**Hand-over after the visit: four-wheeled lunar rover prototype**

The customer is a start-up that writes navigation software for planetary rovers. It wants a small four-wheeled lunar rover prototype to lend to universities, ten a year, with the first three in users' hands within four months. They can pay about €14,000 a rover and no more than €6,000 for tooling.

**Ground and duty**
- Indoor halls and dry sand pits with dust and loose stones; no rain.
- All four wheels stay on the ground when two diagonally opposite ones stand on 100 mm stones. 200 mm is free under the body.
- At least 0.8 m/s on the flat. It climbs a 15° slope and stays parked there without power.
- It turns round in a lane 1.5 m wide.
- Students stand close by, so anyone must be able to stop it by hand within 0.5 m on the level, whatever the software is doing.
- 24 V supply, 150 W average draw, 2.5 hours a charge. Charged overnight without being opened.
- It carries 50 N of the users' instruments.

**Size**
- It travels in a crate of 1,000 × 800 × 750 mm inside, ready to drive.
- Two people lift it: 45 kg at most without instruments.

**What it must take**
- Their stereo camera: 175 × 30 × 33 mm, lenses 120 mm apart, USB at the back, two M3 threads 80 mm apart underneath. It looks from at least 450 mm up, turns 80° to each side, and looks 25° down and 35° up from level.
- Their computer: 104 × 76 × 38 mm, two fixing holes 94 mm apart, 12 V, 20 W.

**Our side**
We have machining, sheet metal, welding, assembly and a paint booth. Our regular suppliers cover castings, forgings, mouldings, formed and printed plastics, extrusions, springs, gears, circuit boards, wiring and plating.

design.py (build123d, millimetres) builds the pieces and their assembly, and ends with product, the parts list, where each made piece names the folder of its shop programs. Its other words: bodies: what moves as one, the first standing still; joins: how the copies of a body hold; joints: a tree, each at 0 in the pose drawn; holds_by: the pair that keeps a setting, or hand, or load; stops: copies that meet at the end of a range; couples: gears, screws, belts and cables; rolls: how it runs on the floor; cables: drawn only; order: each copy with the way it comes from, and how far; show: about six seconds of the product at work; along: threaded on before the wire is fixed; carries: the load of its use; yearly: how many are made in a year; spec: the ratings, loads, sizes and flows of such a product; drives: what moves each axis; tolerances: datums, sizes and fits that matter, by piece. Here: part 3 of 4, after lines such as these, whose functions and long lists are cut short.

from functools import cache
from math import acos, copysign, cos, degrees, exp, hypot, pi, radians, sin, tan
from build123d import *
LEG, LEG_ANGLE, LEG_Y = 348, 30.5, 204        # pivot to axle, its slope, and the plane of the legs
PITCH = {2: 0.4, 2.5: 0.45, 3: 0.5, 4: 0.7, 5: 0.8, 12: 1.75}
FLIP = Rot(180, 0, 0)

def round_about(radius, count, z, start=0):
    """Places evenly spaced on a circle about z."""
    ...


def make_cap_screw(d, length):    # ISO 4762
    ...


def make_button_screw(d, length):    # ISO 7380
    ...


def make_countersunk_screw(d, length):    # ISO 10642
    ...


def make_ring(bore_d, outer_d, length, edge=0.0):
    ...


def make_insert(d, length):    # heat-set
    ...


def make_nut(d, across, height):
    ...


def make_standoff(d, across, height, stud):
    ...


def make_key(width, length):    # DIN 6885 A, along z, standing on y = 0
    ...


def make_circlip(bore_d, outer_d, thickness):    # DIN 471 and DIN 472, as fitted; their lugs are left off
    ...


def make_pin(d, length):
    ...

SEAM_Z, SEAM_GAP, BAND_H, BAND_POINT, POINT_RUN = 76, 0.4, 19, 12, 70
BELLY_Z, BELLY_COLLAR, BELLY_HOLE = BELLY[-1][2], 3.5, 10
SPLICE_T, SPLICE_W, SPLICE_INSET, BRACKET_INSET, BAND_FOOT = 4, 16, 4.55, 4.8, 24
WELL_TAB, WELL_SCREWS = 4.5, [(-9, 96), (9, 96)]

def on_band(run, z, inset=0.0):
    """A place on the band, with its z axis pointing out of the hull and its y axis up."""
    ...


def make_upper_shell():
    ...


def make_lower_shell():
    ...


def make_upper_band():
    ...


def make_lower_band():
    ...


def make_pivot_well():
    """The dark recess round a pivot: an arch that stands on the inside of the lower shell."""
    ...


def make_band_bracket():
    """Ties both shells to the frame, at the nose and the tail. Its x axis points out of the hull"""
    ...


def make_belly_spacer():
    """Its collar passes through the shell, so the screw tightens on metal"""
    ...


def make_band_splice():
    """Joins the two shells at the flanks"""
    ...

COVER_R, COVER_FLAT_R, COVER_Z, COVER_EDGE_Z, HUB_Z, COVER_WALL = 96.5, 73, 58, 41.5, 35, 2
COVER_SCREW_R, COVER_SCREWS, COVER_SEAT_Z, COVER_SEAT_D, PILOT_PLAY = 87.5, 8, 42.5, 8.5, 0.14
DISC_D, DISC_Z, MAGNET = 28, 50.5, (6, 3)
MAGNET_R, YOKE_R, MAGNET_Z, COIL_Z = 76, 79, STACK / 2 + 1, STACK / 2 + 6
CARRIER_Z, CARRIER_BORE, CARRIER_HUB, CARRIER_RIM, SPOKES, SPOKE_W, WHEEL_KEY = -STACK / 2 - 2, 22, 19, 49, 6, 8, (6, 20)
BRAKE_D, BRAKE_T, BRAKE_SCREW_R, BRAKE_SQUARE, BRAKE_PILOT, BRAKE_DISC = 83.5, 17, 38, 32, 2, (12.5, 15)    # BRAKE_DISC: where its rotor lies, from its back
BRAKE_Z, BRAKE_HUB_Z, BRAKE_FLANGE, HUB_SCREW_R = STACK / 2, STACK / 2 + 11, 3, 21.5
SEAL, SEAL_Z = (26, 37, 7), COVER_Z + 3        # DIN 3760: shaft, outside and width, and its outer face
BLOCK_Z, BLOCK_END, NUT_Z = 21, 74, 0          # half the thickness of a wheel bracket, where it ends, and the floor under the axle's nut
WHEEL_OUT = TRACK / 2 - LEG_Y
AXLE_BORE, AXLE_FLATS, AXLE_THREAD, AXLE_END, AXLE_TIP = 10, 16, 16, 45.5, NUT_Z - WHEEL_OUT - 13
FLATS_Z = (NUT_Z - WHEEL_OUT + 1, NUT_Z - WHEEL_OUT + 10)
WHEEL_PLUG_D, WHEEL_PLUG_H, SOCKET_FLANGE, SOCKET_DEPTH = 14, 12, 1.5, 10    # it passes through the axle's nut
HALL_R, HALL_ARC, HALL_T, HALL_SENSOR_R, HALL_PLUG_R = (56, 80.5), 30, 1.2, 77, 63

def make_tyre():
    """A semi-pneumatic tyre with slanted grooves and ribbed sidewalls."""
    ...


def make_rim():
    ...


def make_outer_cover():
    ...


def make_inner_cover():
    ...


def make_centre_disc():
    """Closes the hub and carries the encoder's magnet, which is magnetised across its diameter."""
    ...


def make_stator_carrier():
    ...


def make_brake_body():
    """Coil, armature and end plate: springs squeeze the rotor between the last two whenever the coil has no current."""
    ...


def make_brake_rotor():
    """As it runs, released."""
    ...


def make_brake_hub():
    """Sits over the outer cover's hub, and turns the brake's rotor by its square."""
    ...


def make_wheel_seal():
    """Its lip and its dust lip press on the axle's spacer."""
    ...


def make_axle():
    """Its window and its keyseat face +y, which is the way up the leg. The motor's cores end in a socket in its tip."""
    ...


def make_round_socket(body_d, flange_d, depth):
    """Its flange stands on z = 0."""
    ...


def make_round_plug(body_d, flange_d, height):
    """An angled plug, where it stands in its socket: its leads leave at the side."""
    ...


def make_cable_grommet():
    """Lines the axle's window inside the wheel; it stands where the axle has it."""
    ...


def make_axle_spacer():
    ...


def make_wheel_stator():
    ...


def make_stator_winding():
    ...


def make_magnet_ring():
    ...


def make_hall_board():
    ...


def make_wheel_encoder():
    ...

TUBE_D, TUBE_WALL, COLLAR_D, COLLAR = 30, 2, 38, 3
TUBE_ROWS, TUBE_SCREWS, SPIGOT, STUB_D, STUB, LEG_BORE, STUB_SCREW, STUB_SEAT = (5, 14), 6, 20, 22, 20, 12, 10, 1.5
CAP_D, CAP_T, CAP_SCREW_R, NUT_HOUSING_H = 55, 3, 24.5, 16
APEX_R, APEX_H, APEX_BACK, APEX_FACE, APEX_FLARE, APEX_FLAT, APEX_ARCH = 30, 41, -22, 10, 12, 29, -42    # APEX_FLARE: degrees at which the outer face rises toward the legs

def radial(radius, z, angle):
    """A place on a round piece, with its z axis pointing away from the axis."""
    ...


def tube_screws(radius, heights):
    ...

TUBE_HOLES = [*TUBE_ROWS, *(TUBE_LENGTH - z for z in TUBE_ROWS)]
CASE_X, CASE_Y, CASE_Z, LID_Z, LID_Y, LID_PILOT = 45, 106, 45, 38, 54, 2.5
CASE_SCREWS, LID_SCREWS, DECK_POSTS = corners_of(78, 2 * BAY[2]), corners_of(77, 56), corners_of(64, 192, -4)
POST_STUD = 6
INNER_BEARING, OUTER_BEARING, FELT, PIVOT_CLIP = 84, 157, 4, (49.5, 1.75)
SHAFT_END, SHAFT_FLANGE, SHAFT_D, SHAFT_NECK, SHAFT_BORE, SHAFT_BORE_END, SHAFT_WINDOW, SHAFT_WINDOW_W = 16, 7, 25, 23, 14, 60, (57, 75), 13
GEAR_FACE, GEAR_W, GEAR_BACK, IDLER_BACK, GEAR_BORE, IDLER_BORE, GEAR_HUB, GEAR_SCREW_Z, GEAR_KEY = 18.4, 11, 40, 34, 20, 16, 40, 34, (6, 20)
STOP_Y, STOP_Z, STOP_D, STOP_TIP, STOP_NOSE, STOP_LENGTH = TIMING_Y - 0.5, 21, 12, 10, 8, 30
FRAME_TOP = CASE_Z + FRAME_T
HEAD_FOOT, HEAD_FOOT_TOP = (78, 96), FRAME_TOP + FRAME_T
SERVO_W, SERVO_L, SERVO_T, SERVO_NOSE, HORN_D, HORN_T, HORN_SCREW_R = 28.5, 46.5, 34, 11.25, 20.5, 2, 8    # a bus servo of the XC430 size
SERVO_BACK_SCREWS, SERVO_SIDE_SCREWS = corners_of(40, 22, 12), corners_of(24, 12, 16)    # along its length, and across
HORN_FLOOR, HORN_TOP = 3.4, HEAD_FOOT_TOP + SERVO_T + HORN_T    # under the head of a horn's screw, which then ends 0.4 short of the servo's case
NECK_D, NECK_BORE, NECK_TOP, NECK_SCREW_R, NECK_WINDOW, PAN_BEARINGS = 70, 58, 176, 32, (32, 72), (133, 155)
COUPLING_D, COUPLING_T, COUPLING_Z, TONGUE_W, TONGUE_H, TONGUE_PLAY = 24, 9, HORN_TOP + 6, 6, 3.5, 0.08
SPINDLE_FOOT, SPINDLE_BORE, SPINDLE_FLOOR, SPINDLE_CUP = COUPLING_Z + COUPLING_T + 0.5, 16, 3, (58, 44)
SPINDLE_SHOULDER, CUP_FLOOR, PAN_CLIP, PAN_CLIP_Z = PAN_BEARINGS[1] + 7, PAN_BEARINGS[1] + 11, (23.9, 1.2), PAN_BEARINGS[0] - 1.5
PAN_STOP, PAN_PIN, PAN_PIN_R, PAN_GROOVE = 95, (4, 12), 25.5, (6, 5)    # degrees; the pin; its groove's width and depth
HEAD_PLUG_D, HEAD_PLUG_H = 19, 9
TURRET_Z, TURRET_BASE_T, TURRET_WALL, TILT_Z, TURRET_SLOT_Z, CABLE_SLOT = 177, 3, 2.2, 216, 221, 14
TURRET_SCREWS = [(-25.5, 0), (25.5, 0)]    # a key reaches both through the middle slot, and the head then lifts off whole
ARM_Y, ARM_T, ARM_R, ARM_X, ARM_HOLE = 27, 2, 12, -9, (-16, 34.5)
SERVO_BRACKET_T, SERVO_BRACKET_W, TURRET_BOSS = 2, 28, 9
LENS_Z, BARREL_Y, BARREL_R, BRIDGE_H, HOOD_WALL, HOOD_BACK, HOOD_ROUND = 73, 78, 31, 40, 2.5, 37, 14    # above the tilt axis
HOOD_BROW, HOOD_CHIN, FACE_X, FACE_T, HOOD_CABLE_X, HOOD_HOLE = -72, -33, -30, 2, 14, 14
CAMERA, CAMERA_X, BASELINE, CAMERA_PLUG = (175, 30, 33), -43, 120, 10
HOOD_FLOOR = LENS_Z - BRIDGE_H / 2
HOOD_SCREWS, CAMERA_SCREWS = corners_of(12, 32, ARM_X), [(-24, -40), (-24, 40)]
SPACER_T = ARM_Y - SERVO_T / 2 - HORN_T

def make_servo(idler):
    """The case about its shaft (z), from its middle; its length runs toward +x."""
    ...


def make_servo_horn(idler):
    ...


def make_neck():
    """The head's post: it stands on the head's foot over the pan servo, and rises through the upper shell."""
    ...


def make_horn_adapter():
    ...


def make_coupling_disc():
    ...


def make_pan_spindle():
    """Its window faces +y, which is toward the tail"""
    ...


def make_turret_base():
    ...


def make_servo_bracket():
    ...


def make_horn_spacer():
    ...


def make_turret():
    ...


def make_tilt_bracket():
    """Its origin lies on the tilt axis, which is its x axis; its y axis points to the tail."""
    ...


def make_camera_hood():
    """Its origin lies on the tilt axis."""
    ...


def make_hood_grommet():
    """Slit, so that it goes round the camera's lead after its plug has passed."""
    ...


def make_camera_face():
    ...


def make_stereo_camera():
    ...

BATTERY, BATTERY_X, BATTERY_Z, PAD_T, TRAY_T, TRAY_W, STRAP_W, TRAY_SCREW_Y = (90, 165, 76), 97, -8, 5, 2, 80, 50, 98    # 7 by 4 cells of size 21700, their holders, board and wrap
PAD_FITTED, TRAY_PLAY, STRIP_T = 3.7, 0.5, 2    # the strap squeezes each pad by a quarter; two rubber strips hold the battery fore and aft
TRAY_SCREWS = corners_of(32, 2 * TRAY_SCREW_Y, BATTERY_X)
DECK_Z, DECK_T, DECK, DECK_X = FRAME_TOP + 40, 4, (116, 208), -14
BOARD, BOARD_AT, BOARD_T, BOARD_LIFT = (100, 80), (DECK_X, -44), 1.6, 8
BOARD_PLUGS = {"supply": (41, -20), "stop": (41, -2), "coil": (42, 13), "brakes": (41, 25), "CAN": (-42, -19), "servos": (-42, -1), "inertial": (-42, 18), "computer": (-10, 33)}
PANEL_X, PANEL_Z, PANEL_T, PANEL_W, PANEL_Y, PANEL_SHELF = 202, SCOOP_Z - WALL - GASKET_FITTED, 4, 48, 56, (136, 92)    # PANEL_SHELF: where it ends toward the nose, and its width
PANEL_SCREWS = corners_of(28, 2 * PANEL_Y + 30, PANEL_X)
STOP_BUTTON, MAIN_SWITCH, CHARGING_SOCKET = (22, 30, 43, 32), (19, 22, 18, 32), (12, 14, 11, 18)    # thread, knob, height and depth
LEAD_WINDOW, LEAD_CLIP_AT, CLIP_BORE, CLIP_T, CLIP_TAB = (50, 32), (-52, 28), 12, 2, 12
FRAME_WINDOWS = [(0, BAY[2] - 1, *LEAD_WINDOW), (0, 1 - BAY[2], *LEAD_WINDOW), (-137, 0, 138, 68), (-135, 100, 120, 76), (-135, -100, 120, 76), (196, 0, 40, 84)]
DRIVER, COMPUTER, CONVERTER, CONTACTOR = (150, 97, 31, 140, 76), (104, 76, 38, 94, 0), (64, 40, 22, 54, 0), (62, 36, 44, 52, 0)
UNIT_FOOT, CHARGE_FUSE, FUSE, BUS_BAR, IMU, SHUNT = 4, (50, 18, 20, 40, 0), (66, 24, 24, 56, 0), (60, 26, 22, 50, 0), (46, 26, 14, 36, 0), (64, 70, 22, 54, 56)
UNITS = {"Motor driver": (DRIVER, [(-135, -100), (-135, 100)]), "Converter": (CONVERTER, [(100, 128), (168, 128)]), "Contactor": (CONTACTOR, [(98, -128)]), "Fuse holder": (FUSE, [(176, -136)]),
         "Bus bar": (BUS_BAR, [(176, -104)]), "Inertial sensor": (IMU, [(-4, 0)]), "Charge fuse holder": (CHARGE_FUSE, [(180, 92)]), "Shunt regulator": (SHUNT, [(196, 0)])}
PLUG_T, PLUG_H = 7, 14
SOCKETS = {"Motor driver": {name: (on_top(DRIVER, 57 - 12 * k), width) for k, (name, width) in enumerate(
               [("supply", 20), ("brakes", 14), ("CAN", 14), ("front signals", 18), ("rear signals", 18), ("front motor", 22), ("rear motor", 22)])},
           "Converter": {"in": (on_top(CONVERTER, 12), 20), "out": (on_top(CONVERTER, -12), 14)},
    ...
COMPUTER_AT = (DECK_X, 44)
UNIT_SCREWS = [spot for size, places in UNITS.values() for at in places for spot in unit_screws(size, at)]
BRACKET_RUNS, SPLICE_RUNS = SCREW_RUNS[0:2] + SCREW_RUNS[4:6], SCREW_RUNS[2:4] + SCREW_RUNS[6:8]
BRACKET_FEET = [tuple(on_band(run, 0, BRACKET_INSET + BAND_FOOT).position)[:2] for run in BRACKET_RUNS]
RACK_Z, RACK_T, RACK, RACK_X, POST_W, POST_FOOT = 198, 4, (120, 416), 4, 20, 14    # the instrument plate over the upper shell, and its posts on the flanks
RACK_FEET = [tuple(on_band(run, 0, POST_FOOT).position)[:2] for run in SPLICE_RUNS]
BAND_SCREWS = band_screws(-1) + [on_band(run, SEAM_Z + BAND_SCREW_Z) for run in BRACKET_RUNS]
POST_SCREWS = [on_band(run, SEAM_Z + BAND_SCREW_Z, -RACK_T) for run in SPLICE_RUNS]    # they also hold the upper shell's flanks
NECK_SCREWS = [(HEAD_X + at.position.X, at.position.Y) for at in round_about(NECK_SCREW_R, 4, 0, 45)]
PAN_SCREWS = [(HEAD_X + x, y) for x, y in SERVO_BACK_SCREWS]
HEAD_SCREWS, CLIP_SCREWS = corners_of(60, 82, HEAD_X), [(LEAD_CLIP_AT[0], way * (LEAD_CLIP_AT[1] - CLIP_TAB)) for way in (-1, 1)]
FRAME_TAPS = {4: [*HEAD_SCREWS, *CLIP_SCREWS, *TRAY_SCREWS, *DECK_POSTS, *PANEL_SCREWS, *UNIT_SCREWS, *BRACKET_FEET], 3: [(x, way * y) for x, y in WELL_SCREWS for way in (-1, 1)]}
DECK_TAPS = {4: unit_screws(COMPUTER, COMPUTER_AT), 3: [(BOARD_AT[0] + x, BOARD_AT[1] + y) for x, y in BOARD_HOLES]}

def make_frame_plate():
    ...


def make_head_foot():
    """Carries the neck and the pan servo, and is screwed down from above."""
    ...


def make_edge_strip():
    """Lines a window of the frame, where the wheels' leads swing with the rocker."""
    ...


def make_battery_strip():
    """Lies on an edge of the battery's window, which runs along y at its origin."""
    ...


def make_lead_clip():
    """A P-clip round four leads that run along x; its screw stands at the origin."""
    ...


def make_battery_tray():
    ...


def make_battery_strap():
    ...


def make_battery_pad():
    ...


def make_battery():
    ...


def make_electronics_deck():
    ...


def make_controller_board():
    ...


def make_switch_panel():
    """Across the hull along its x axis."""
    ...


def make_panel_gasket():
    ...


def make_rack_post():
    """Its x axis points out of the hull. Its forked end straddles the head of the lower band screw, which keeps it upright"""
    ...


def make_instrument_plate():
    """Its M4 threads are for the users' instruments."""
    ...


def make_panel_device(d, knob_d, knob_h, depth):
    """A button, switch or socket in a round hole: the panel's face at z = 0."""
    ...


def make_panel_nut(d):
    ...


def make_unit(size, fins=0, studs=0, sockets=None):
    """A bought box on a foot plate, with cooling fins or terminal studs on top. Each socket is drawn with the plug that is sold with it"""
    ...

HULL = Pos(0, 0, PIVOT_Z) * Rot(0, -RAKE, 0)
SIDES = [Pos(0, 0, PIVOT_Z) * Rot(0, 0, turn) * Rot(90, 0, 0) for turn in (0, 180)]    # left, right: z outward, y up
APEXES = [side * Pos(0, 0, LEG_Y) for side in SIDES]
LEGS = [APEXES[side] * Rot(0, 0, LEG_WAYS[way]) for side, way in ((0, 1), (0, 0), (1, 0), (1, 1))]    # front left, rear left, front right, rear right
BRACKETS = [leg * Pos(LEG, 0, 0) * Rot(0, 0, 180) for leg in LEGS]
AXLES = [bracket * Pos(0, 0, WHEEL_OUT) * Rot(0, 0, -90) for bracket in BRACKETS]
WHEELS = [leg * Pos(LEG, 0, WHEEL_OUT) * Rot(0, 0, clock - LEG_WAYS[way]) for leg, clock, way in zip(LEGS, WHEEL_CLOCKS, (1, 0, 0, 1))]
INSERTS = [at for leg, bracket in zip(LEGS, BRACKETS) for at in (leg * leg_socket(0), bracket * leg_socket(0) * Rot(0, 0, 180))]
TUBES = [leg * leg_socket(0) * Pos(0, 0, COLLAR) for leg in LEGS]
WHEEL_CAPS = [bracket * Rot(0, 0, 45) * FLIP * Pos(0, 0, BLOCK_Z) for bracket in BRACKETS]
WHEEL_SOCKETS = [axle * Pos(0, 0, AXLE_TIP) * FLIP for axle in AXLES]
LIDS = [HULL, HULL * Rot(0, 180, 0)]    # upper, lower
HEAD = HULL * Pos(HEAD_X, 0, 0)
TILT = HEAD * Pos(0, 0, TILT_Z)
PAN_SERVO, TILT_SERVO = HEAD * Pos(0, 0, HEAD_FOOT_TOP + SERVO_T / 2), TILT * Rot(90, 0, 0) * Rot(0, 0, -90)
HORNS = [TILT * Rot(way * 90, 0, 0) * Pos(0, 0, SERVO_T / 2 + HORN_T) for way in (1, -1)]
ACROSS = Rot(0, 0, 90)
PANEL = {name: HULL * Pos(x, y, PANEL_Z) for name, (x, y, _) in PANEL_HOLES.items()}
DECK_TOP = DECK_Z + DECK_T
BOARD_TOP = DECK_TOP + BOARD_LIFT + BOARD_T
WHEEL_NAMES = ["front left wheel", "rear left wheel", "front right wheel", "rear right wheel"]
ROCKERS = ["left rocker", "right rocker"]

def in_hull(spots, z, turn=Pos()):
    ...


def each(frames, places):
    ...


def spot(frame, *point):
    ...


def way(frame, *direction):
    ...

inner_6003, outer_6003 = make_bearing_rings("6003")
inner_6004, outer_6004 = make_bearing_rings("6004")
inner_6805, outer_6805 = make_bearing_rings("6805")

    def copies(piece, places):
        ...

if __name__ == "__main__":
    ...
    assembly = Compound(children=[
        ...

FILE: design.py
        *copies(make_countersunk_screw(2, 25), each(WHEEL_CAPS, round_about(CAP_SCREW_R, 4, NUT_HOUSING_H + CAP_T))),  # Wheel cap screw
        *copies(make_countersunk_screw(2, 8), each(APEXES, round_about(CAP_SCREW_R, 4, APEX_FACE + CAP_T))),  # Apex cap screw
        *copies(make_axle(), AXLES),  # Axle
        *copies(make_cable_grommet(), AXLES),  # Cable grommet
        *copies(make_ring(17, 30, 3), each(BRACKETS, [Pos(0, 0, NUT_Z - 3)])),  # Axle washer
        *copies(make_nut(AXLE_THREAD, 24, 8), each(BRACKETS, [Pos(0, 0, NUT_Z - 3) * FLIP * ACROSS])),  # Axle nut
        *copies(make_round_socket(AXLE_BORE, WHEEL_PLUG_D, SOCKET_DEPTH), WHEEL_SOCKETS),  # Wheel socket
        *copies(make_round_plug(AXLE_BORE, WHEEL_PLUG_D, WHEEL_PLUG_H), WHEEL_SOCKETS),  # Wheel plug
        *copies(make_axle_spacer(), each(BRACKETS, [Pos(0, 0, BLOCK_Z)])),  # Axle spacer
        *copies(make_key(*WHEEL_KEY), each(AXLES, [Pos(0, CARRIER_BORE / 2 - 3.5, 0)])),  # Carrier key
        *copies(make_stator_carrier(), AXLES),  # Stator carrier
        *copies(make_wheel_stator(), each(AXLES, [ACROSS])),  # Wheel stator
        *copies(make_stator_winding(), each(AXLES, [ACROSS])),  # Stator winding
        *copies(make_brake_body(), each(AXLES, [Pos(0, 0, BRAKE_Z)])),  # Brake body
        *copies(make_cap_screw(4, 25), each(AXLES, round_about(BRAKE_SCREW_R, 3, BRAKE_Z + BRAKE_T))),  # Brake screw
        *copies(make_brake_rotor(), each(WHEELS, [Pos(0, 0, BRAKE_Z)])),  # Brake rotor
        *copies(make_brake_hub(), each(WHEELS, [Pos(0, 0, BRAKE_HUB_Z)])),  # Brake hub
        *copies(make_button_screw(3, 8), each(WHEELS, [at * FLIP for at in round_about(HUB_SCREW_R, 4, HUB_Z - BRAKE_FLANGE)])),  # Brake hub screw
        *copies(make_hall_board(), each(AXLES, [ACROSS * Pos(0, 0, -COIL_Z) * FLIP])),  # Hall board
        *copies(make_wheel_encoder(), each(AXLES, [Pos(0, 0, AXLE_END)])),  # Wheel encoder
        *copies(inner_6004, each(AXLES, [Pos(0, 0, -HUB_Z - 12)])),  # Inboard bearing inner ring
        *copies(outer_6004, each(AXLES, [Pos(0, 0, -HUB_Z - 12)])),  # Inboard bearing outer ring
        *copies(inner_6003, each(AXLES, [Pos(0, 0, HUB_Z)])),  # Outboard bearing inner ring
        *copies(outer_6003, each(AXLES, [Pos(0, 0, HUB_Z)])),  # Outboard bearing outer ring
        *copies(make_rim(), WHEELS),  # Rim
        *copies(make_magnet_ring(), WHEELS),  # Magnet ring
        *copies(make_tyre(), WHEELS),  # Tyre
        *copies(make_outer_cover(), WHEELS),  # Outer cover
        *copies(make_inner_cover(), each(WHEELS, [FLIP])),  # Inner cover
        *copies(make_wheel_seal(), each(WHEELS, [FLIP * Pos(0, 0, SEAL_Z - SEAL[2])])),  # Wheel seal
        *copies(make_button_screw(4, 12), each(each(WHEELS, [FLIP, Pos()]), round_about(COVER_SCREW_R, COVER_SCREWS, COVER_SEAT_Z))),  # Cover screw
        *copies(make_centre_disc(), WHEELS),  # Centre disc
        *copies(make_pin(*MAGNET), each(WHEELS, [Pos(0, 0, DISC_Z)])),  # Encoder magnet
        HULL * Pos(0, 0, CASE_Z) * make_frame_plate(),  # Frame plate-1
        *copies(make_cap_screw(5, 12), in_hull(CASE_SCREWS, FRAME_TOP)),  # Frame screw
        *copies(make_edge_strip(), in_hull([window[:2] for window in FRAME_WINDOWS[:2]], CASE_Z)),  # Edge strip
        *copies(make_lead_clip(), [HULL * Pos(x, y, FRAME_TOP) * Rot(0, 0, 180 * (y < 0)) for x, y in CLIP_SCREWS]),  # Lead clip
        *copies(make_button_screw(4, 6), in_hull(CLIP_SCREWS, FRAME_TOP + CLIP_T)),  # Clip screw
        *copies(make_battery_strip(), [HULL * Pos(BATTERY_X, 0, CASE_Z) * Rot(0, 0, turn) * Pos(-BATTERY[0] / 2 - STRIP_T, 0, 0) for turn in (0, 180)]),  # Battery strip
        HULL * Pos(BATTERY_X, 0, 0) * ACROSS * make_battery_tray(),  # Battery tray-1
        HULL * Pos(BATTERY_X, 0, BATTERY_Z) * make_battery(),  # Battery-1
        *copies(make_battery_pad(), each([HULL], [Pos(BATTERY_X, 0, z) for z in (BATTERY_Z - PAD_FITTED, BATTERY_Z + BATTERY[2] + PAD_FITTED - PAD_T)])),  # Battery pad
        HULL * Pos(BATTERY_X, 0, 0) * ACROSS * make_battery_strap(),  # Battery strap-1
        *copies(make_button_screw(4, 8), in_hull(TRAY_SCREWS, FRAME_TOP + 2 * TRAY_T)),  # Tray screw
        *copies(make_unit(DRIVER, fins=9, sockets=SOCKETS["Motor driver"]), in_hull(UNITS["Motor driver"][1], FRAME_TOP)),  # Motor driver
        *copies(make_unit(CONVERTER, fins=6, sockets=SOCKETS["Converter"]), in_hull(UNITS["Converter"][1], FRAME_TOP)),  # Converter
        *copies(make_unit(CONTACTOR, studs=2, sockets=SOCKETS["Contactor"]), in_hull(UNITS["Contactor"][1], FRAME_TOP)),  # Contactor
        *copies(make_unit(FUSE, studs=2), in_hull(UNITS["Fuse holder"][1], FRAME_TOP)),  # Fuse holder
        *copies(make_unit(CHARGE_FUSE, studs=2), in_hull(UNITS["Charge fuse holder"][1], FRAME_TOP)),  # Charge fuse holder
        *copies(make_unit(BUS_BAR, studs=2), in_hull(UNITS["Bus bar"][1], FRAME_TOP)),  # Bus bar
        *copies(make_unit(IMU, sockets=SOCKETS["Inertial sensor"]), in_hull(UNITS["Inertial sensor"][1], FRAME_TOP)),  # Inertial sensor
        *copies(make_unit(SHUNT, fins=9, sockets=SOCKETS["Shunt regulator"]), in_hull(UNITS["Shunt regulator"][1], FRAME_TOP)),  # Shunt regulator
        *copies(make_button_screw(4, 8), in_hull(UNIT_SCREWS, FRAME_TOP + UNIT_FOOT) + in_hull(DECK_TAPS[4], DECK_TOP + UNIT_FOOT)),  # Unit screw with thread lock
        *copies(make_standoff(4, 7, DECK_Z - FRAME_TOP, POST_STUD), in_hull(DECK_POSTS, FRAME_TOP)),  # Deck post
        HULL * Pos(0, 0, DECK_Z) * make_electronics_deck(),  # Electronics deck-1
        *copies(make_button_screw(4, 10), in_hull(DECK_POSTS, DECK_TOP)),  # Deck screw
        HULL * Pos(*COMPUTER_AT, DECK_TOP) * make_unit(COMPUTER, fins=10, sockets=SOCKETS["Computer"]),  # Computer-1
        *copies(make_standoff(3, 5.5, BOARD_LIFT, POST_STUD), in_hull(DECK_TAPS[3], DECK_TOP)),  # Board post
        HULL * Pos(*BOARD_AT, DECK_TOP + BOARD_LIFT) * make_controller_board(),  # Controller board-1
        *copies(make_cap_screw(3, 6), in_hull(DECK_TAPS[3], BOARD_TOP)),  # Board screw
        HULL * Pos(PANEL_X, 0, 0) * ACROSS * make_switch_panel(),  # Switch panel-1
        *copies(make_button_screw(4, 8), in_hull(PANEL_SCREWS, FRAME_TOP + PANEL_T)),  # Panel screw with thread lock
        PANEL["stop"] * make_panel_device(*STOP_BUTTON),  # Stop button-1
        PANEL["switch"] * make_panel_device(*MAIN_SWITCH),  # Main switch-1
        PANEL["charge"] * make_panel_device(*CHARGING_SOCKET),  # Charging socket-1
        PANEL["stop"] * Pos(0, 0, -PANEL_T - 3) * make_panel_nut(STOP_BUTTON[0]),  # Stop button nut-1
        PANEL["switch"] * Pos(0, 0, -PANEL_T - 3) * make_panel_nut(MAIN_SWITCH[0]),  # Main switch nut-1
        PANEL["charge"] * Pos(0, 0, -PANEL_T - 3) * make_panel_nut(CHARGING_SOCKET[0]),  # Charging socket nut-1
        HULL * Pos(0, 0, PANEL_Z) * make_panel_gasket(),  # Panel gasket-1
        *copies(make_pivot_well(), [HULL * Rot(0, 0, 180), HULL]),  # Pivot well
        *copies(make_cap_screw(3, 8), in_hull(FRAME_TAPS[3], FRAME_TOP + WELL_TAB)),  # Well screw
        *copies(make_band_bracket(), [HULL * on_band(run, SEAM_Z, BRACKET_INSET) * Rot(-90, -90, 0, Extrinsic.XYZ) for run in BRACKET_RUNS]),  # Band bracket
        *copies(make_button_screw(4, 8), in_hull(BRACKET_FEET, FRAME_TOP + SPLICE_T)),  # Foot screw with thread lock
        *copies(make_band_splice(), [HULL * on_band(run, SEAM_Z, SPLICE_INSET + SPLICE_T) for run in SPLICE_RUNS]),  # Band splice
        HULL * make_lower_shell(),  # Lower shell-1
        HULL * make_upper_shell(),  # Upper shell-1
        HULL * make_lower_band(),  # Lower band-1
        HULL * make_upper_band(),  # Upper band-1
        *copies(make_button_screw(4, 10), each([HULL], BAND_SCREWS)),  # Band screw
        HULL * Pos(0, 0, RACK_Z) * make_instrument_plate(),  # Instrument plate-1
        *copies(make_rack_post(), [HULL * on_band(run, SEAM_Z) * Rot(-90, -90, 0, Extrinsic.XYZ) for run in SPLICE_RUNS]),  # Rack post
        *copies(make_button_screw(4, 8), in_hull(RACK_FEET, RACK_Z + RACK_T)),  # Rack screw
        *copies(make_button_screw(4, 16), each([HULL], POST_SCREWS)),  # Post screw
        *copies(make_belly_spacer(), in_hull(CASE_SCREWS, BELLY_Z)),  # Belly spacer
        *copies(make_ring(5.3, 15, 1.2), in_hull(CASE_SCREWS, BELLY_Z - 1.2)),  # Belly washer
        *copies(make_button_screw(5, 20), in_hull(CASE_SCREWS, BELLY_Z - 1.2, FLIP)),  # Belly screw
        HULL * Pos(0, 0, FRAME_TOP) * make_head_foot(),  # Head foot-1
        *copies(make_button_screw(4, 8), in_hull(HEAD_SCREWS, HEAD_FOOT_TOP)),  # Head screw
        HEAD * make_neck(),  # Neck-1
        *copies(make_cap_screw(3, 10), in_hull(NECK_SCREWS, FRAME_TOP, FLIP)),  # Neck screw
        PAN_SERVO * make_servo(False),  # Pan servo-1
        PAN_SERVO * make_servo_horn(False),  # Pan horn-1
        *copies(make_cap_screw(2.5, 8), in_hull(PAN_SCREWS, FRAME_TOP, FLIP)),  # Pan servo screw
        *copies(inner_6805, [HEAD * Pos(0, 0, z) for z in PAN_BEARINGS]),  # Pan bearing inner ring
        *copies(outer_6805, [HEAD * Pos(0, 0, z) for z in PAN_BEARINGS]),  # Pan bearing outer ring
        HEAD * Rot(0, 0, -90) * make_pan_spindle(),  # Pan spindle-1
        HEAD * Pos(0, 0, PAN_CLIP_Z) * make_circlip(PAN_CLIP[0], 28.6, PAN_CLIP[1]),  # Pan circlip-1
        HEAD * Pos(0, -PAN_PIN_R, SPINDLE_SHOULDER - PAN_GROOVE[1] + 1) * make_pin(*PAN_PIN),  # Pan stop pin-1
        HEAD * Pos(0, 0, HORN_TOP) * make_horn_adapter(),  # Horn adapter-1
        HEAD * Pos(0, 0, COUPLING_Z) * make_coupling_disc(),  # Coupling disc-1
        *copies(make_cap_screw(2, 5), each([HEAD * Pos(0, 0, HORN_TOP), *HORNS], round_about(HORN_SCREW_R, 4, HORN_FLOOR, 45))),  # Horn screw
        HEAD * Pos(0, 0, CUP_FLOOR) * make_round_socket(SPINDLE_BORE - 0.2, HEAD_PLUG_D, SOCKET_DEPTH),  # Head socket-1
        HEAD * Pos(0, 0, CUP_FLOOR) * make_round_plug(SPINDLE_BORE - 0.2, HEAD_PLUG_D, HEAD_PLUG_H),  # Head plug-1
        HEAD * Pos(0, 0, TURRET_Z) * make_turret_base(),  # Turret base-1
        *copies(make_servo_bracket(), [HEAD * Rot(0, 0, 180), HEAD]),  # Servo bracket
        *copies(make_cap_screw(4, 12), [HEAD * Pos(x, y, TURRET_Z + TURRET_BASE_T + SERVO_BRACKET_T) for x, y in TURRET_SCREWS]),  # Base screw
        TILT_SERVO * make_servo(True),  # Tilt servo-1
        TILT_SERVO * make_servo_horn(True),  # Tilt horn-1
        *copies(make_cap_screw(2.5, 5), [TILT * Rot(0, 0, turn) * Pos(SERVO_W / 2 + SERVO_BRACKET_T, y, -down) * Rot(0, 90, 0)
                                         for turn, spots in ((180, SERVO_SIDE_SCREWS), (0, SERVO_SIDE_SCREWS[2:])) for down, y in spots]),  # Tilt servo screw
        *copies(make_horn_spacer(), HORNS),  # Horn spacer
        HEAD * make_turret(),  # Turret-1
        *copies(make_cap_screw(2.5, 14), [TILT * Pos(SERVO_W / 2 + SERVO_BRACKET_T + TURRET_BOSS, y, -down) * Rot(0, 90, 0) for down, y in SERVO_SIDE_SCREWS[:2]]),  # Turret screw
        TILT * Rot(0, 0, -90) * make_tilt_bracket(),  # Tilt bracket-1
        *copies(make_cap_screw(2, 8), each(HORNS, round_about(HORN_SCREW_R, 4, SPACER_T + ARM_T))),  # Arm screw
        TILT * make_camera_hood(),  # Camera hood-1
        *copies(make_insert(3, 4), [TILT * Pos(x, y, HOOD_FLOOR) * FLIP for x, y in HOOD_SCREWS]),  # Hood insert
        *copies(make_cap_screw(3, 6), [TILT * Pos(x, y, HOOD_FLOOR - ARM_T) * FLIP for x, y in HOOD_SCREWS]),  # Hood screw
        TILT * Pos(HOOD_CABLE_X, 0, HOOD_FLOOR) * make_hood_grommet(),  # Hood grommet-1
        TILT * make_stereo_camera(),  # Stereo camera-1
        *copies(make_cap_screw(3, 10), [TILT * Pos(x, y, HOOD_FLOOR) * FLIP for x, y in CAMERA_SCREWS]),  # Camera screw

        TILT * Pos(FACE_X - FACE_T, 0, LENS_Z) * Plane.YZ.location * make_camera_face(),  # Camera face-1
    ])


# ---------------------------------------------------------------- the product
def named(piece, *numbers):
    return [f"{piece}-{n}" for n in numbers]


def share(piece, k, count=1):
    """The k-th set of that many copies."""
    return named(piece, *range(k * count + 1, (k + 1) * count + 1))


def sets(k, *pieces):
    """The k-th set of each piece: a name, or a name and a count."""
    return [copy for piece in pieces for copy in (share(piece, k) if isinstance(piece, str) else share(piece[0], k, piece[1]))]


def made(name, material, finish, **more):
    return {name: {"folder": name.lower().replace(" ", "_"), "material": material, "finish": finish, **more}}


def bought(name, what, finish=None, grams=None, **more):
    return {name: {"bought": what, **({"finish": finish} if finish else {}), **({"grams": grams} if grams else {}), **more}}


def thread(d, at, depth, male=False, pitch=None):
    """A thread that runs down from a place."""
    return {"male": male, "d": d, "pitch": pitch or PITCH[d], "from": spot(at), "to": spot(at, 0, 0, -depth)}


def fits(face, *seats, shoulders=()):
    """The face on which a round piece seats, its seats as (radius, z, grade), the first of which centres it, and its shoulders as (radius, z, plus or minus)."""
    features = [{"at": [r, 0, z], "size": grade, "ra": 1.6} for r, z, grade in seats] + [{"at": [r, 0, z], "place": band} for r, z, band in shoulders]
    return {"general": "ISO 2768-mK", "datums": [face, [seats[0][0], 0, seats[0][1]]], "features": features}


def put(copies, frame=None, direction=(0, 0, 1), travel=40):
    step = {"put": [copies] if isinstance(copies, str) else copies}
    return step if frame is None else {**step, "from": way(frame, *direction), "travel": travel}


def group(name, *steps):
    return {"group": name, "steps": list(steps)}


def cable(d, finish, *corners):
    """A cable along straight runs between corners (body, frame, x, y, z), bent to a little over three diameters."""
    points = [Vector(spot(*corner[1:])) for corner in corners]
    runs = [(b - a).normalized() for a, b in zip(points, points[1:])]
    station = lambda k, point, run: [corners[k][0], [round(v, 2) for v in point], [round(v, 4) for v in run]]
    through = [station(0, points[0], runs[0])]
    for k in range(1, len(points) - 1):
        room = min((points[k] - points[j]).length * (0.95 if j in (0, len(points) - 1) else 0.49) for j in (k - 1, k + 1))
        back = min(3.2 * d * tan(radians(runs[k - 1].get_angle(runs[k])) / 2), room)
        through += [station(k, points[k] - runs[k - 1] * back, runs[k - 1])] + [station(k, points[k] + runs[k] * back, runs[k])] * (back > 0.5)
    return {"d": d, "finish": finish, "through": [*through, station(-1, points[-1], runs[-1])]}


def hull_cable(d, finish, *corners):
    return cable(d, finish, *[("hull", HULL, *corner) for corner in corners])


def servo_lead(*corners):
    """Side by side: the 12 V core, and the return with the data core."""
    return [cable(d, finish, *[(body, frame, x + aside, y + aside, z + aside) for body, frame, x, y, z in corners]) for d, finish, aside in ((1.4, RED, 0.7), (2, DARK, -0.7))]


def plug(name, up=0.5):
    return (BOARD_AT[0] + BOARD_PLUGS[name][0], BOARD_AT[1] + BOARD_PLUGS[name][1], BOARD_TOP + up)


def stud(name, end, rise, lug=None):
    """From a terminal stud straight up. Where ring lugs are stacked on one, lug is the angle at which this one leaves."""
    size, [(x, y)] = UNITS[name]
    foot = Pos(x + end * (size[0] - 20) / 4, y, FRAME_TOP + size[2]) * (Pos() if lug is None else Rot(0, 0, lug) * Pos(3.5, 0, 0))
    return [tuple((foot * Pos(0, 0, up)).position) for up in (0, rise)]


def port(unit, name, out=0.0, aside=0.0, copy=0):
    """Where a lead enters the plug of a unit, or so far out from there."""
    foot = Pos(*COMPUTER_AT, DECK_TOP) if unit == "Computer" else Pos(*UNITS[unit][1][copy], FRAME_TOP)
    return tuple((foot * SOCKETS[unit][name][0] * Pos(0, aside, PLUG_H + out)).position)


def ports(*words, out, **more):
    """From a plug straight out."""
    return [port(*words, 0, **more), port(*words, out, **more)]


def wheel_cores(k):
    """Inside a wheel, to the socket in the axle's tip: three phases, and the leads of the Hall board, the thermistor, the brake and the encoder."""
    start, links = AXLE_TIP + SOCKET_DEPTH, 1.5 - COIL_Z
    core = lambda d, finish, *corners: cable(d, finish, *[(ROCKERS[k // 2], AXLES[k], *corner) for corner in corners])
    rise = lambda x, row: [(x, 2.5 - 2.5 * row, start), (x, 2.5 - 2.5 * row, 2.5 * row - 28), (x, 30, 2.5 * row - 28)]
    link = lambda angle, row: [(-58.5 * sin(radians(angle)), 58.5 * cos(radians(angle)), z) for z in (2.5 * row - 28, links)]
    return [*[core(2.2, finish, *rise(-1.3, row), *link(24 + 8 * row, row)) for row, finish in enumerate(("#e0c020 rubber", "#2e8b40 rubber", "#2a5db0 rubber"))],
            core(2.2, GREY, *rise(1.3, 0)[:2], (1.3, HALL_PLUG_R, -28), (1.3, HALL_PLUG_R, -COIL_Z - HALL_T)), core(1.5, GREY, *rise(1.3, 1), *link(-24, 1)),
            core(2, DARK, *rise(1.3, 2), (1.3, 30, BRAKE_Z)), core(2, GREY, (3.6, 0, start), (3.6, 0, -18), (0, 0, 0), (0, 0, AXLE_END - 1))]


def wheel_leads(k):
    """From a wheel's plug up the leg, through the half shaft and over a slack loop to its driver: the phases, and the signals with the brake's pair."""
    rocker, leg, shaft, side, rear = ROCKERS[k // 2], LEGS[k], SIDES[k // 2], (-1, 1)[k // 2], k % 2
    up, plug_z, leads = copysign(1, way(leg, 0, 1, 0)[2]), AXLE_TIP + WHEEL_OUT - SOCKET_FLANGE - WHEEL_PLUG_H / 2, []
    for row, (d, finish, name, in_leg, in_shaft, window, in_clip) in enumerate(((4, GREY, "signals", 2.5, 1.4, 66.6, 2.6), (5, DARK, "motor", -2.1, -3.3, 62.2, -2))):
        lane, riser, beside = side * (LEAD_CLIP_AT[1] + 2.6 - 5.2 * rear), -80 - 14 * row - 7 * rear, 2.55 * up
        clip_z, end = FRAME_TOP + CLIP_BORE / 2 + 1 + in_clip, ports("Motor driver", f"{('front', 'rear')[rear]} {name}", out=18, copy=k // 2)
        in_rocker = [*[(leg, LEG - x, in_leg * up, z) for x, z in ((WHEEL_PLUG_D / 2 - 0.5, plug_z), (16.5, plug_z), (28, 2))], (leg, 50, in_leg * up, 1),
                     (shaft, beside, in_shaft, LEG_Y + 1), (shaft, beside, in_shaft, window)]
        in_frame = [(5 * rear - 35, lane, clip_z), (riser, lane, clip_z), (riser, lane, end[1][2]), *end[::-1]]
        leads.append(cable(d, finish, *[(rocker, *corner) for corner in in_rocker], ("hull", shaft, beside, 80 + 2 * in_clip, window), *[("hull", HULL, *corner) for corner in in_frame]))
    return leads


ALU, SHEET, STEEL = "aluminium 6061-T6", "aluminium 5052-H32", "alloy steel 42CrMo4"
WHITE, BLACK, BLUE = "white paint", "black paint", "#3fa9e6 paint"
HULL_UP, HULL_DOWN = (HULL, (0, 0, 1)), (HULL, (0, 0, -1))
INWARD = (0, 0, -1)
SERVO = "bus servo XC430-W240, 12 V, 1.9 N m stall, 245:1, with absolute encoder"
HUB_MOTOR = "frameless outrunner hub motor kit 166 x 20, 27 slots, 30 poles, 24 V 200 W, 1.14 N m per A, with thermistor"
BRAKE = "thin spring-applied brake 83.5 x 17, 5 N m, coil 12 V 12 W, for a square hub of 32"
WHEEL_CONNECTOR, HEAD_CONNECTOR = "keyed push-pull connector 14, angled, 3 x 15 A and 11 signal contacts", "sealed keyed push-pull connector 19, angled, USB 3 and 3 x 3 A"

pieces = {
    **made("Differential case", ALU, BLACK), **made("Case lid", ALU, "aluminium"), **made("Idler pin", STEEL, "steel"), **made("Stop lever", "steel C45", "blackened steel"),
    **made("Half shaft", STEEL, "blackened steel"), **made("Pivot housing", ALU, BLACK), **made("Bearing spacer", ALU, "aluminium"), **made("Felt ring", "felt", "grey felt"),
    **made("Apex block", ALU, "aluminium"), **made("Tube insert", ALU, "aluminium"), **made("Leg tube", ALU, BLACK), **made("Wheel bracket", ALU, "aluminium"),
    **made("Nut housing", ALU, "aluminium"), **made("Cap", ALU, "#14305a paint"), **made("Axle", STEEL, "blackened steel"), **made("Axle spacer", "stainless steel 303", "stainless steel"),
    **made("Stator carrier", ALU, "aluminium"), **made("Hall board", "FR4", "green plastic"), **made("Rim", ALU, "aluminium"), **made("Outer cover", ALU, "aluminium"),
    **made("Inner cover", ALU, "aluminium"), **made("Centre disc", "ABS", "#8c8f8c plastic"), **made("Frame plate", "aluminium 7075-T6", "aluminium"), **made("Battery tray", SHEET, "aluminium"),
    **made("Battery strap", SHEET, "aluminium"), **made("Battery pad", "foam", "black foam"), **made("Electronics deck", SHEET, "aluminium"), **made("Controller board", "FR4", "green plastic"),
    **made("Switch panel", SHEET, BLACK), **made("Pivot well", "PA12", "black plastic"), **made("Band bracket", SHEET, "aluminium"), **made("Band splice", SHEET, "aluminium"),
    **made("Lower shell", "ABS", "white plastic"), **made("Upper shell", "ABS", "white plastic"), **made("Lower band", SHEET, BLUE), **made("Upper band", SHEET, BLUE),
    **made("Neck", ALU, WHITE), **made("Pan spindle", ALU, "aluminium"), **made("Turret base", SHEET, "aluminium"), **made("Servo bracket", SHEET, "aluminium"),
    **made("Horn spacer", ALU, "aluminium"), **made("Turret", "PA12", WHITE), **made("Tilt bracket", SHEET, BLACK), **made("Camera hood", "PA12", WHITE),
    **made("Camera face", "acrylic", "black plastic"), **made("Head foot", SHEET, "aluminium"), **made("Brake hub", ALU, "aluminium"), **made("Horn adapter", ALU, "aluminium"),
    **made("Panel gasket", "foam", "black foam"), **made("Instrument plate", SHEET, BLACK), **made("Rack post", SHEET, BLACK),
    **bought("Side gear", "mitre gear module 2, 25 teeth, induction-hardened C45, bore 20 with keyway and M5 hole", "blackened steel", 180, material="steel C45",
             threads=[thread(5, radial(GEAR_HUB / 2, GEAR_SCREW_Z, 90), 7.2)]),
    **bought("Idler gear", "mitre gear module 2, 25 teeth, induction-hardened C45, short hub, bore 16", "blackened steel", 150, material="steel C45"),
    **bought("Idler bush", "flanged bronze bush 12 x 16 x 17", "bronze", 14, material="sintered bronze"),
    **bought("Stop screw", "M12 x 30 hardened stop screw with sunk urethane buffer, thread lock", "blackened steel", 21,
             threads=[thread(STOP_D, Pos(0, 0, STOP_LENGTH), STOP_LENGTH - STOP_NOSE - 1, True)]),
    **bought("Gear key", "parallel key DIN 6885 B 6 x 6 x 20", "steel", 6), **bought("Carrier key", "parallel key DIN 6885 A 6 x 6 x 20", "steel", 5),
    **bought("Gear shim", "shim washer DIN 988 20 x 28", "steel", 2.3), **bought("Locknut", "locknut KM 5, M25 x 1.5, thread lock", "steel", 25, threads=[thread(SHAFT_D, Pos(0, 0, 7), 7, pitch=1.5)]),
    **bought("Pivot circlip", "circlip DIN 472 47 x 1.75", "blackened steel", 6.5), **bought("Pan circlip", "circlip DIN 471 25 x 1.2", "blackened steel", 1.9, flexible=True),
    **{f"{name} bearing {ring} ring": {"bought": f"BEARING {size}"} for name, size in (("Pivot", 6005), ("Inboard", 6004), ("Outboard", 6003), ("Pan", 6805)) for ring in ("inner", "outer")},
    **bought("Wheel stator", HUB_MOTOR, "steel", 825), **bought("Stator winding", HUB_MOTOR, "copper", 450), **bought("Magnet ring", HUB_MOTOR, "nickel", 560),
    **bought("Brake body", BRAKE, "zinc steel", 440), **bought("Brake rotor", BRAKE, "#5a4a3a plastic", 20),
    **bought("Wheel seal", "shaft seal with dust lip DIN 3760 AS 26 x 37 x 7", "black rubber", 6, material="rubber NBR"),
    **bought("Wheel socket", WHEEL_CONNECTOR, "black plastic", 3), **bought("Wheel plug", WHEEL_CONNECTOR, "black plastic", 5),
    **bought("Head socket", HEAD_CONNECTOR, "black plastic", 5), **bought("Head plug", HEAD_CONNECTOR, "black plastic", 6),
    **bought("Coupling disc", "Oldham coupling disc 24 x 9, slots 6", "black plastic", 4, material="acetal (POM)"),
    **bought("Wheel encoder", "on-axis magnetic encoder module 16 mm, 4096 counts, 5 V", "green plastic", 3),
    **bought("Encoder magnet", "diametrically magnetised disc magnet 6 x 3, NdFeB N35H", "nickel", 0.64),
    **bought("Shaft grommet", "oval grommet 13 x 18", "black rubber", 0.5, material="rubber NBR"), **bought("Hood grommet", "slit grommet 14 for a lead of 4", "black rubber", 0.8, material="rubber NBR"),
    **bought("Battery strip", "edge strip 2 thick for 4 mm plate, 155 long", "black rubber", 3, material="rubber NBR"),
    **bought("Tyre", "semi-pneumatic tyre 260 x 82", "black rubber", 700, material="rubber NR"), **bought("Cable grommet", "oval grommet 7 x 19", "black rubber", 0.5, material="rubber NBR"),
    **bought("Battery", "lithium-ion battery 24 V 20 Ah, 7S4P, with protection board and thermistor", "#2a5db0 plastic", 2200),
    **bought("Motor driver", "dual-channel hub servo driver 24 V, 2 x 15 A, 30 A peak, CAN, with thermistor inputs and two brake outputs on a supply of their own", "blackened steel", 430),
    **bought("Converter", "DC-DC converter 24 V to 12 V, 10 A, with fused input", "aluminium", 110), **bought("Contactor", "DC contactor 50 A, coil 12 V 3 W", "black plastic", 140),
    **bought("Shunt regulator", "shunt regulator 29.4 V with brake resistor 5 ohm, 100 W for a minute, and thermal cut-out", "aluminium", 150),
    **bought("Fuse holder", "MIDI fuse holder with 40 A fuse", "black plastic", 40), **bought("Bus bar", "two-pole bus bar 60 A", "black plastic", 55),
    **bought("Charge fuse holder", "blade fuse holder with 5 A fuse", "black plastic", 15),
    **bought("Edge strip", "grommet strip for 4 mm plate", "black rubber", 1, material="rubber NBR"), **bought("Lead clip", "nylon P-clip 12 for M4", "black plastic", 1, material="PA6"),
    **bought("Inertial sensor", "nine-axis inertial sensor, 5 V, I2C", "#c0281e plastic", 25),
    **bought("Computer", "fanless embedded computer 12 V 20 W with wireless link", "blackened steel", 380),
    **bought("Stop button", "latching emergency stop button 22 mm, 2 NC 10 A", "#c0281e plastic", 50), **bought("Main switch", "rotary battery switch 19 mm, 32 V 50 A", "black plastic", 40),
    **bought("Charging socket", "GX12 panel socket with cap, 5 A", "nickel", 12),
    **bought("Pan servo", SERVO, "black plastic", 60, threads=[thread(2.5, FLIP * Pos(x, y, SERVO_T / 2), 5) for x, y in SERVO_BACK_SCREWS]),
    **bought("Pan horn", SERVO, "black plastic", 5, threads=[thread(2, at, HORN_T) for at in round_about(HORN_SCREW_R, 4, SERVO_T / 2 + HORN_T, 45)]),
    **bought("Tilt servo", SERVO + " and idler", "black plastic", 60,
             threads=[thread(2.5, Rot(end * 90, 0, 0) * Pos(x, y, SERVO_W / 2), 4) for end in (-1, 1) for x, y in SERVO_SIDE_SCREWS]),
    **bought("Tilt horn", SERVO + " and idler", "black plastic", 9,
             threads=[thread(2, at, HORN_T) for at in each([Pos(), FLIP], round_about(HORN_SCREW_R, 4, SERVO_T / 2 + HORN_T, 45))]),
    **bought("Stereo camera", "stereo depth camera 175 x 30 x 33, base 120, USB 5 V 2 W", "#26282b plastic", 160,
             threads=[thread(3, Pos(x, y, LENS_Z - CAMERA[1] / 2) * FLIP, 6) for x, y in CAMERA_SCREWS]),
    **bought("Deck post", "hexagon standoff M4 x 40, male and female", "nickel", 11, threads=[thread(4, Pos(), POST_STUD, True), thread(4, Pos(0, 0, DECK_Z - FRAME_TOP), 8)]),
    **bought("Board post", "hexagon standoff M3 x 8, male and female", "nickel", 2, threads=[thread(3, Pos(), POST_STUD, True), thread(3, Pos(0, 0, BOARD_LIFT), 6)]),
    **bought("Belly spacer", "aluminium shoulder spacer 15 x 4.5, collar 8 x 3.5, for M5", "aluminium", 2.4), **bought("Belly washer", "large washer ISO 7093 M5", "zinc steel", 1.5),
    **{name: {"bought": size} for size, names in {
        "ISO10642 M4x16": ["Lid screw"], "ISO10642 M2x25": ["Wheel cap screw"], "ISO10642 M2x8": ["Apex cap screw"], "ISO4026 M5x8": ["Gear set screw"], "ISO4026 M5x10": ["Insert set screw"],
        "ISO4762 M5x16": ["Housing screw"], "ISO4762 M5x12": ["Frame screw"], "ISO4762 M5x30": ["Apex screw"], "ISO4762 M4x12": ["Base screw"], "ISO4762 M4x25": ["Brake screw"],
        "ISO4762 M3x6": ["Board screw", "Hood screw"], "ISO4762 M3x8": ["Well screw"], "ISO4762 M3x10": ["Neck screw", "Camera screw"], "ISO4762 M2.5x5": ["Tilt servo screw"], "ISO4762 M2.5x8": ["Pan servo screw"],
        "ISO4762 M2.5x14": ["Turret screw"], "ISO4762 M2x5": ["Horn screw"], "ISO4762 M2x8": ["Arm screw"], "ISO7380 M3x8": ["Tube screw", "Brake hub screw"], "ISO7380 M4x6": ["Clip screw"],
        "ISO7380 M4x16": ["Post screw"], "ISO7380 M4x8": ["Rack screw", "Tray screw", "Head screw", "Unit screw with thread lock", "Panel screw with thread lock", "Foot screw with thread lock"],
        "ISO7380 M4x10": ["Deck screw", "Band screw"], "ISO7380 M4x12": ["Cover screw"], "ISO7380 M5x20": ["Belly screw"], "ISO2338 4x12": ["Flange dowel", "Pan stop pin"],
        "ISO7089 M16": ["Axle washer"], "ISO4035 M16x1.5": ["Axle nut"], "INSERT M3x4": ["Hood insert"]}.items() for name in names},
}
for device, d in (("Stop button", STOP_BUTTON[0]), ("Main switch", MAIN_SWITCH[0]), ("Charging socket", CHARGING_SOCKET[0])):
    pieces[device]["threads"] = [thread(d, Pos(), 12, True, 1)]
    pieces |= bought(f"{device} nut", f"panel nut M{d} x 1", "nickel", 3, threads=[thread(d, Pos(0, 0, 3), 3, pitch=1)])
pieces["Band screw"]["finish"] = BLUE
for name in ("Cover screw", "Tube screw", "Housing screw", "Wheel cap screw", "Apex cap screw"):
    pieces[name]["finish"] = "stainless steel"
pieces["Axle"]["threads"] = [thread(AXLE_THREAD, Pos(0, 0, FLATS_Z[0] - 3), FLATS_Z[0] - 3 - AXLE_TIP, True, 1.5)]
pieces["Half shaft"]["threads"] = [thread(SHAFT_D, Pos(0, 0, INNER_BEARING), 8.5, True, 1.5)]

bodies = {"hull": ["Differential case-1"]}
for s in range(2):
    bodies[ROCKERS[s]] = sets(s, "Half shaft", "Side gear", "Gear set screw", "Gear shim", "Stop lever", "Gear key", "Shaft grommet", ("Pivot bearing inner ring", 2), "Bearing spacer", "Locknut",
                              "Flange dowel", "Apex block", ("Brake screw", 6), ("Apex screw", 6), ("Apex cap screw", 4), ("Tube insert", 4), ("Insert set screw", 4), ("Tube screw", 48),
                              ("Wheel cap screw", 8), *[(piece, 2) for piece in (
                                  "Leg tube", "Wheel bracket", "Nut housing", "Cap", "Axle", "Cable grommet", "Axle washer", "Axle nut", "Axle spacer", "Carrier key", "Stator carrier", "Wheel stator", "Stator winding",
                                  "Brake body", "Wheel socket", "Wheel plug", "Hall board", "Wheel encoder", "Inboard bearing inner ring", "Outboard bearing inner ring")]) + named("Cap", 5 + s)
for k in range(4):
    bodies[WHEEL_NAMES[k]] = sets(k, "Rim", "Magnet ring", "Tyre", "Outer cover", "Inner cover", ("Cover screw", 16), "Centre disc", "Encoder magnet", "Inboard bearing outer ring",
                                  "Outboard bearing outer ring", "Wheel seal", "Brake rotor", "Brake hub", ("Brake hub screw", 4))
bodies["upper idler"], bodies["lower idler"] = (sets(s, "Idler gear", "Idler bush") for s in range(2))
bodies["turret"] = sets(0, "Pan horn", ("Horn screw", 4), "Horn adapter", "Coupling disc", "Pan spindle", ("Pan bearing inner ring", 2), "Pan circlip", "Pan stop pin", "Head socket", "Head plug",
                        "Turret base", ("Servo bracket", 2), ("Base screw", 2), "Tilt servo", ("Tilt servo screw", 6), "Turret", ("Turret screw", 2))
bodies["camera"] = sets(0, "Tilt horn", ("Horn spacer", 2), "Tilt bracket", ("Arm screw", 8), "Camera hood", ("Hood insert", 4), ("Hood screw", 4), "Stereo camera", ("Camera screw", 2),
                        "Camera face", "Hood grommet") + named("Horn screw", *range(5, 13))

# Every screw that goes into metal is set with medium thread lock, and every pressed bearing ring also with retaining compound
joins = [[f"{a}-{n}", f"{b}-{n}", how] for count, rows in (
    (4, [("Stator carrier", "Axle", "press"), ("Cable grommet", "Axle", "glue"), ("Wheel stator", "Stator carrier", "glue"), ("Hall board", "Stator winding", "glue"), ("Wheel encoder", "Axle", "glue"),
         ("Inboard bearing outer ring", "Inner cover", "press"), ("Outboard bearing outer ring", "Outer cover", "press"), ("Magnet ring", "Rim", "glue"), ("Tyre", "Rim", "glue"),
         ("Centre disc", "Outer cover", "glue"), ("Encoder magnet", "Centre disc", "glue"), ("Wheel socket", "Axle", "glue")]),
    (4, [("Wheel seal", "Inner cover", "press")]),    # it is sold oversize, and drawn at its nominal diameter
    (4, [("Carrier key", "Axle", "press")]),    # keys are tapped into P9 seats, drawn at their nominal width
    (2, [("Idler bush", "Idler gear", "press"), ("Flange dowel", "Half shaft", "press")]),    # both are sold oversize, and drawn at their nominal diameter
    (1, [("Pan stop pin", "Pan spindle", "press")]),    # likewise
    (2, [("Pivot circlip", "Pivot housing", "snap"), ("Felt ring", "Pivot housing", "glue"), ("Shaft grommet", "Half shaft", "glue")]),
    (1, [("Lower band", "Lower shell", "glue"), ("Upper band", "Upper shell", "glue"), ("Camera face", "Camera hood", "glue"), ("Hood grommet", "Camera hood", "glue"),
         ("Battery pad", "Battery tray", "glue"), ("Panel gasket", "Switch panel", "glue")]),
) for a, b, how in rows for n in range(1, count + 1)]
joins += [["Idler pin-1", "Case lid-2", "press"], ["Battery pad-2", "Battery strap-1", "glue"], *[[strip, "Frame plate-1", "glue"] for strip in sets(0, ("Edge strip", 2), ("Battery strip", 2))]]
joins += [row for n in (1, 2) for row in ([f"Pivot bearing outer ring-{2 * n}", f"Pivot housing-{n}", "press"], [f"Pan bearing outer ring-{n}", "Neck-1", "press"])]
joins += [[f"Hood insert-{n + 1}", "Camera hood-1", "press"] for n in range(4)]    # knurled, and melted in with a hot tip
joins += [row for k in range(4) for row in ([f"Tube insert-{2 * k + 1}", f"Apex block-{k // 2 + 1}", "glue"], [f"Tube insert-{2 * k + 2}", f"Wheel bracket-{k + 1}", "glue"])]


def bearing(name, n):
    return [f"{name} bearing {ring} ring-{n}" for ring in ("inner", "outer")]


def wheel_steps(k):
    """Both covers go on with a film of sealant, which is not drawn"""
    one, axle = lambda piece: f"{piece}-{k + 1}", AXLES[k]
    return group(WHEEL_NAMES[k], put(one("Axle")), put([one("Carrier key"), one("Cable grommet")], axle, (0, 1, 0), 15),
                 group(f"stator {k + 1}", put(one("Stator carrier")), put([one("Wheel stator"), one("Stator winding")], axle), put(one("Hall board"), axle, INWARD, 20)),
                 put(f"@stator {k + 1}", axle, travel=70), put([one("Brake body"), one("Brake rotor")], axle, travel=45), put(share("Brake screw", k, 3), axle, travel=30),
                 put(one("Wheel encoder"), axle, travel=20), put(one("Wheel socket"), axle, INWARD, 20),
                 group(f"inner cover {k + 1}", put(one("Inner cover")), put(bearing("Inboard", k + 1), axle, travel=25), put(one("Wheel seal"), axle, INWARD, 15)),
                 put(f"@inner cover {k + 1}", axle, INWARD, 95),
                 put(one("Axle spacer"), axle, INWARD, 80),
                 group(f"rim {k + 1}", put(one("Rim")), put(one("Magnet ring"), axle, travel=60), put(one("Tyre"), axle, travel=95)), put(f"@rim {k + 1}", axle, travel=105),
                 put(share("Cover screw", 2 * k, 8), axle, INWARD, 30),
                 group(f"outer cover {k + 1}", put(one("Outer cover")), put(bearing("Outboard", k + 1), axle, INWARD, 25), put(one("Brake hub"), axle, INWARD, 15),
                       put(share("Brake hub screw", k, 4), axle, INWARD, 25)),
                 put(f"@outer cover {k + 1}", axle, travel=40), put(share("Cover screw", 2 * k + 1, 8), axle, travel=30),
                 group(f"disc {k + 1}", put(one("Centre disc")), put(one("Encoder magnet"), axle, INWARD, 10)), put(f"@disc {k + 1}", axle, travel=15))


def idler_gear(s):
    return group(f"idler gear {s + 1}", put(f"Idler gear-{s + 1}"), put(f"Idler bush-{s + 1}", LIDS[s], travel=25))


def pivot_steps(s):
    """Each pivot is finished on the bench, with its lever and its gear, and goes into the case as one."""
    one, side = lambda piece: f"{piece}-{s + 1}", SIDES[s]
    return [group(f"pivot {s + 1}", put(one("Pivot housing")), put(bearing("Pivot", 2 * s + 2), side, travel=30), put(one("Pivot circlip"), side, travel=15), put(one("Felt ring"), side, travel=15),
                  put(one("Half shaft"), side, travel=170), put(one("Flange dowel"), side, travel=20), put(one("Bearing spacer"), side, INWARD, 150),
                  put(bearing("Pivot", 2 * s + 1), side, INWARD, 85), put(one("Locknut"), side, INWARD, 75), put(one("Shaft grommet"), side, (0, 1, 0), 15),
                  put(one("Stop lever"), side, INWARD, 40), put(one("Gear shim"), side, INWARD, 30), put(one("Gear key"), side, (0, 1, 0), 15), put(one("Side gear"), side, INWARD, 30),
                  put(one("Gear set screw"), side, (0, 1, 0), 25)),
            put(f"@pivot {s + 1}", side, travel=100), put(share("Housing screw", s, 6), side, travel=90)]


def leg_steps(k):
    screws = tube_screws(TUBE_D / 2, TUBE_HOLES)
    insert = lambda n: [put(f"Tube insert-{n + 1}", INSERTS[n], travel=30), put(f"Insert set screw-{n + 1}", INSERTS[n], (1, 0, 0), 20)]
    return [*insert(2 * k), put(f"Leg tube-{k + 1}", TUBES[k], travel=30), group(f"bracket {k + 1}", put(f"Wheel bracket-{k + 1}"), *insert(2 * k + 1)), put(f"@bracket {k + 1}", TUBES[k], travel=30),
            *[put(share("Tube screw", k, len(screws))[j::TUBE_SCREWS], TUBES[k] * screws[j], travel=15) for j in range(TUBE_SCREWS)]]


def mounting_steps(k):
    one, cap = lambda piece: f"{piece}-{k + 1}", WHEEL_CAPS[k]
    return [wheel_steps(k), put(f"@{WHEEL_NAMES[k]}", AXLES[k], travel=70), put(one("Axle washer"), cap, travel=25), put(one("Axle nut"), cap, travel=25), put(one("Wheel plug"), cap, travel=15),
            put(one("Nut housing"), cap, travel=25), put(one("Cap"), cap, travel=15), put(share("Wheel cap screw", k, 4), cap, travel=30)]


def band_steps(row):
    return [put(f"Band screw-{n + 1}", HULL * at, travel=15) for n, at in list(enumerate(BAND_SCREWS))[8 * row:8 * row + 8]]


def down(*pieces, travel=60):
    """One step from above for each piece, or for each piece and its count."""
    return [put(sets(0, piece), *HULL_UP, travel) for piece in pieces]


# A wheel's cores end in its socket before the wheel is closed, so a wheel comes off by its cap, its plug and its nut.
# Each leg's two leads are drawn in from the wheel bracket with bare crimp contacts, turned into the half shaft under the apex block's cap, and get their plugs in the open hull
# To open the hull, the instrument plate comes off with its posts, and the head is lifted off its two screws: its connector follows it out of the spindle on the slack of the leads, and is parted by hand.
order = [
    put("Differential case-1"),
    group("lower lid", put("Case lid-2"), idler_gear(1), put("@idler gear 2", *HULL_UP, 20), put("Idler pin-1", *HULL_UP)), put("@lower lid", *HULL_DOWN, 95), put(share("Lid screw", 1, 4), *HULL_DOWN, 25),
    *pivot_steps(0), *pivot_steps(1), put(named("Stop screw", 1, 3, 5, 7), HULL, (-1, 0, 0)), put(named("Stop screw", 2, 4, 6, 8), HULL, (1, 0, 0)),
    idler_gear(0), put("@idler gear 1", *HULL_UP), *down("Case lid", ("Lid screw", 4), travel=25),
    *down("Frame plate", ("Frame screw", 4), ("Edge strip", 2), ("Battery strip", 2), ("Band bracket", 4), ("Foot screw with thread lock", 4), travel=30),
    *[put(f"Pivot well-{s + 1}", SIDES[s], travel=100) for s in range(2)], *down(("Well screw", 4), travel=20),
    group("pan drive", put("Head foot-1"), put(["Pan servo-1", "Pan horn-1"], *HULL_UP), put(share("Pan servo screw", 0, 4), *HULL_DOWN, 15),
          *down("Horn adapter", ("Horn screw", 4), "Coupling disc", travel=20),
          group("post", put("Neck-1"), put(bearing("Pan", 1), *HULL_DOWN, 95), put(bearing("Pan", 2), *HULL_UP, 30),
                group("spindle", put("Pan spindle-1"), put("Pan stop pin-1", *HULL_DOWN, 15)), put("@spindle", *HULL_UP, 85), put("Pan circlip-1", *HULL_DOWN, 85)),
          put("@post", *HULL_UP, 60), put(share("Neck screw", 0, 4), *HULL_DOWN, 15), *down("Head socket", travel=30)),
    put("@pan drive", *HULL_UP, 30), *down(("Head screw", 4), travel=20),
    *down("Battery tray", "Battery pad", "Battery", travel=90), group("strap", put("Battery strap-1"), put("Battery pad-2", *HULL_DOWN, 25)), put("@strap", *HULL_UP),
    *down(("Tray screw", 4), ("Motor driver", 2), ("Converter", 2), "Contactor", "Fuse holder", "Charge fuse holder", "Bus bar", "Inertial sensor", "Shunt regulator",
          ("Unit screw with thread lock", len(UNIT_SCREWS))),
    group("panel", put("Switch panel-1"), *down("Stop button", "Main switch", "Charging socket", "Panel gasket"),
          put(["Stop button nut-1", "Main switch nut-1", "Charging socket nut-1"], *HULL_DOWN, 40)),
    put("@panel", *HULL_UP), *down(("Panel screw with thread lock", 4)),
    put(share("Belly spacer", 0, 4), *HULL_DOWN, 15), group("belly", put("Lower shell-1"), put("Lower band-1", *HULL_UP, 45)), put("@belly", *HULL_DOWN, 150),
    put(share("Belly washer", 0, 4), *HULL_DOWN, 15), put(share("Belly screw", 0, 4), *HULL_DOWN, 25), *down(("Band splice", 4)), *band_steps(0),
    *[step for s in range(2) for step in (group(ROCKERS[s], put(f"Apex block-{s + 1}"), *leg_steps(2 * s), *leg_steps(2 * s + 1)), put(f"@{ROCKERS[s]}", SIDES[s], travel=70),
                                          put(share("Apex screw", s, 6), SIDES[s]))],
    *[step for k in range(4) for step in mounting_steps(k)],
    *[step for s in range(2) for step in (put(f"Cap-{5 + s}", SIDES[s], travel=20), put(share("Apex cap screw", s, 4), SIDES[s], travel=20))],
    *down(("Lead clip", 2), ("Clip screw", 2), travel=30),
    *down(("Deck post", 4), "Electronics deck", ("Deck screw", 4), ("Board post", 4), "Controller board", ("Board screw", 4), "Computer"),
    put(named("Unit screw with thread lock", len(UNIT_SCREWS) + 1, len(UNIT_SCREWS) + 2), *HULL_UP),
    group("dome", put("Upper shell-1"), put("Upper band-1", *HULL_DOWN, 30)), put("@dome", *HULL_UP, 120), *band_steps(1),
    *down("Head plug", "Turret base"),
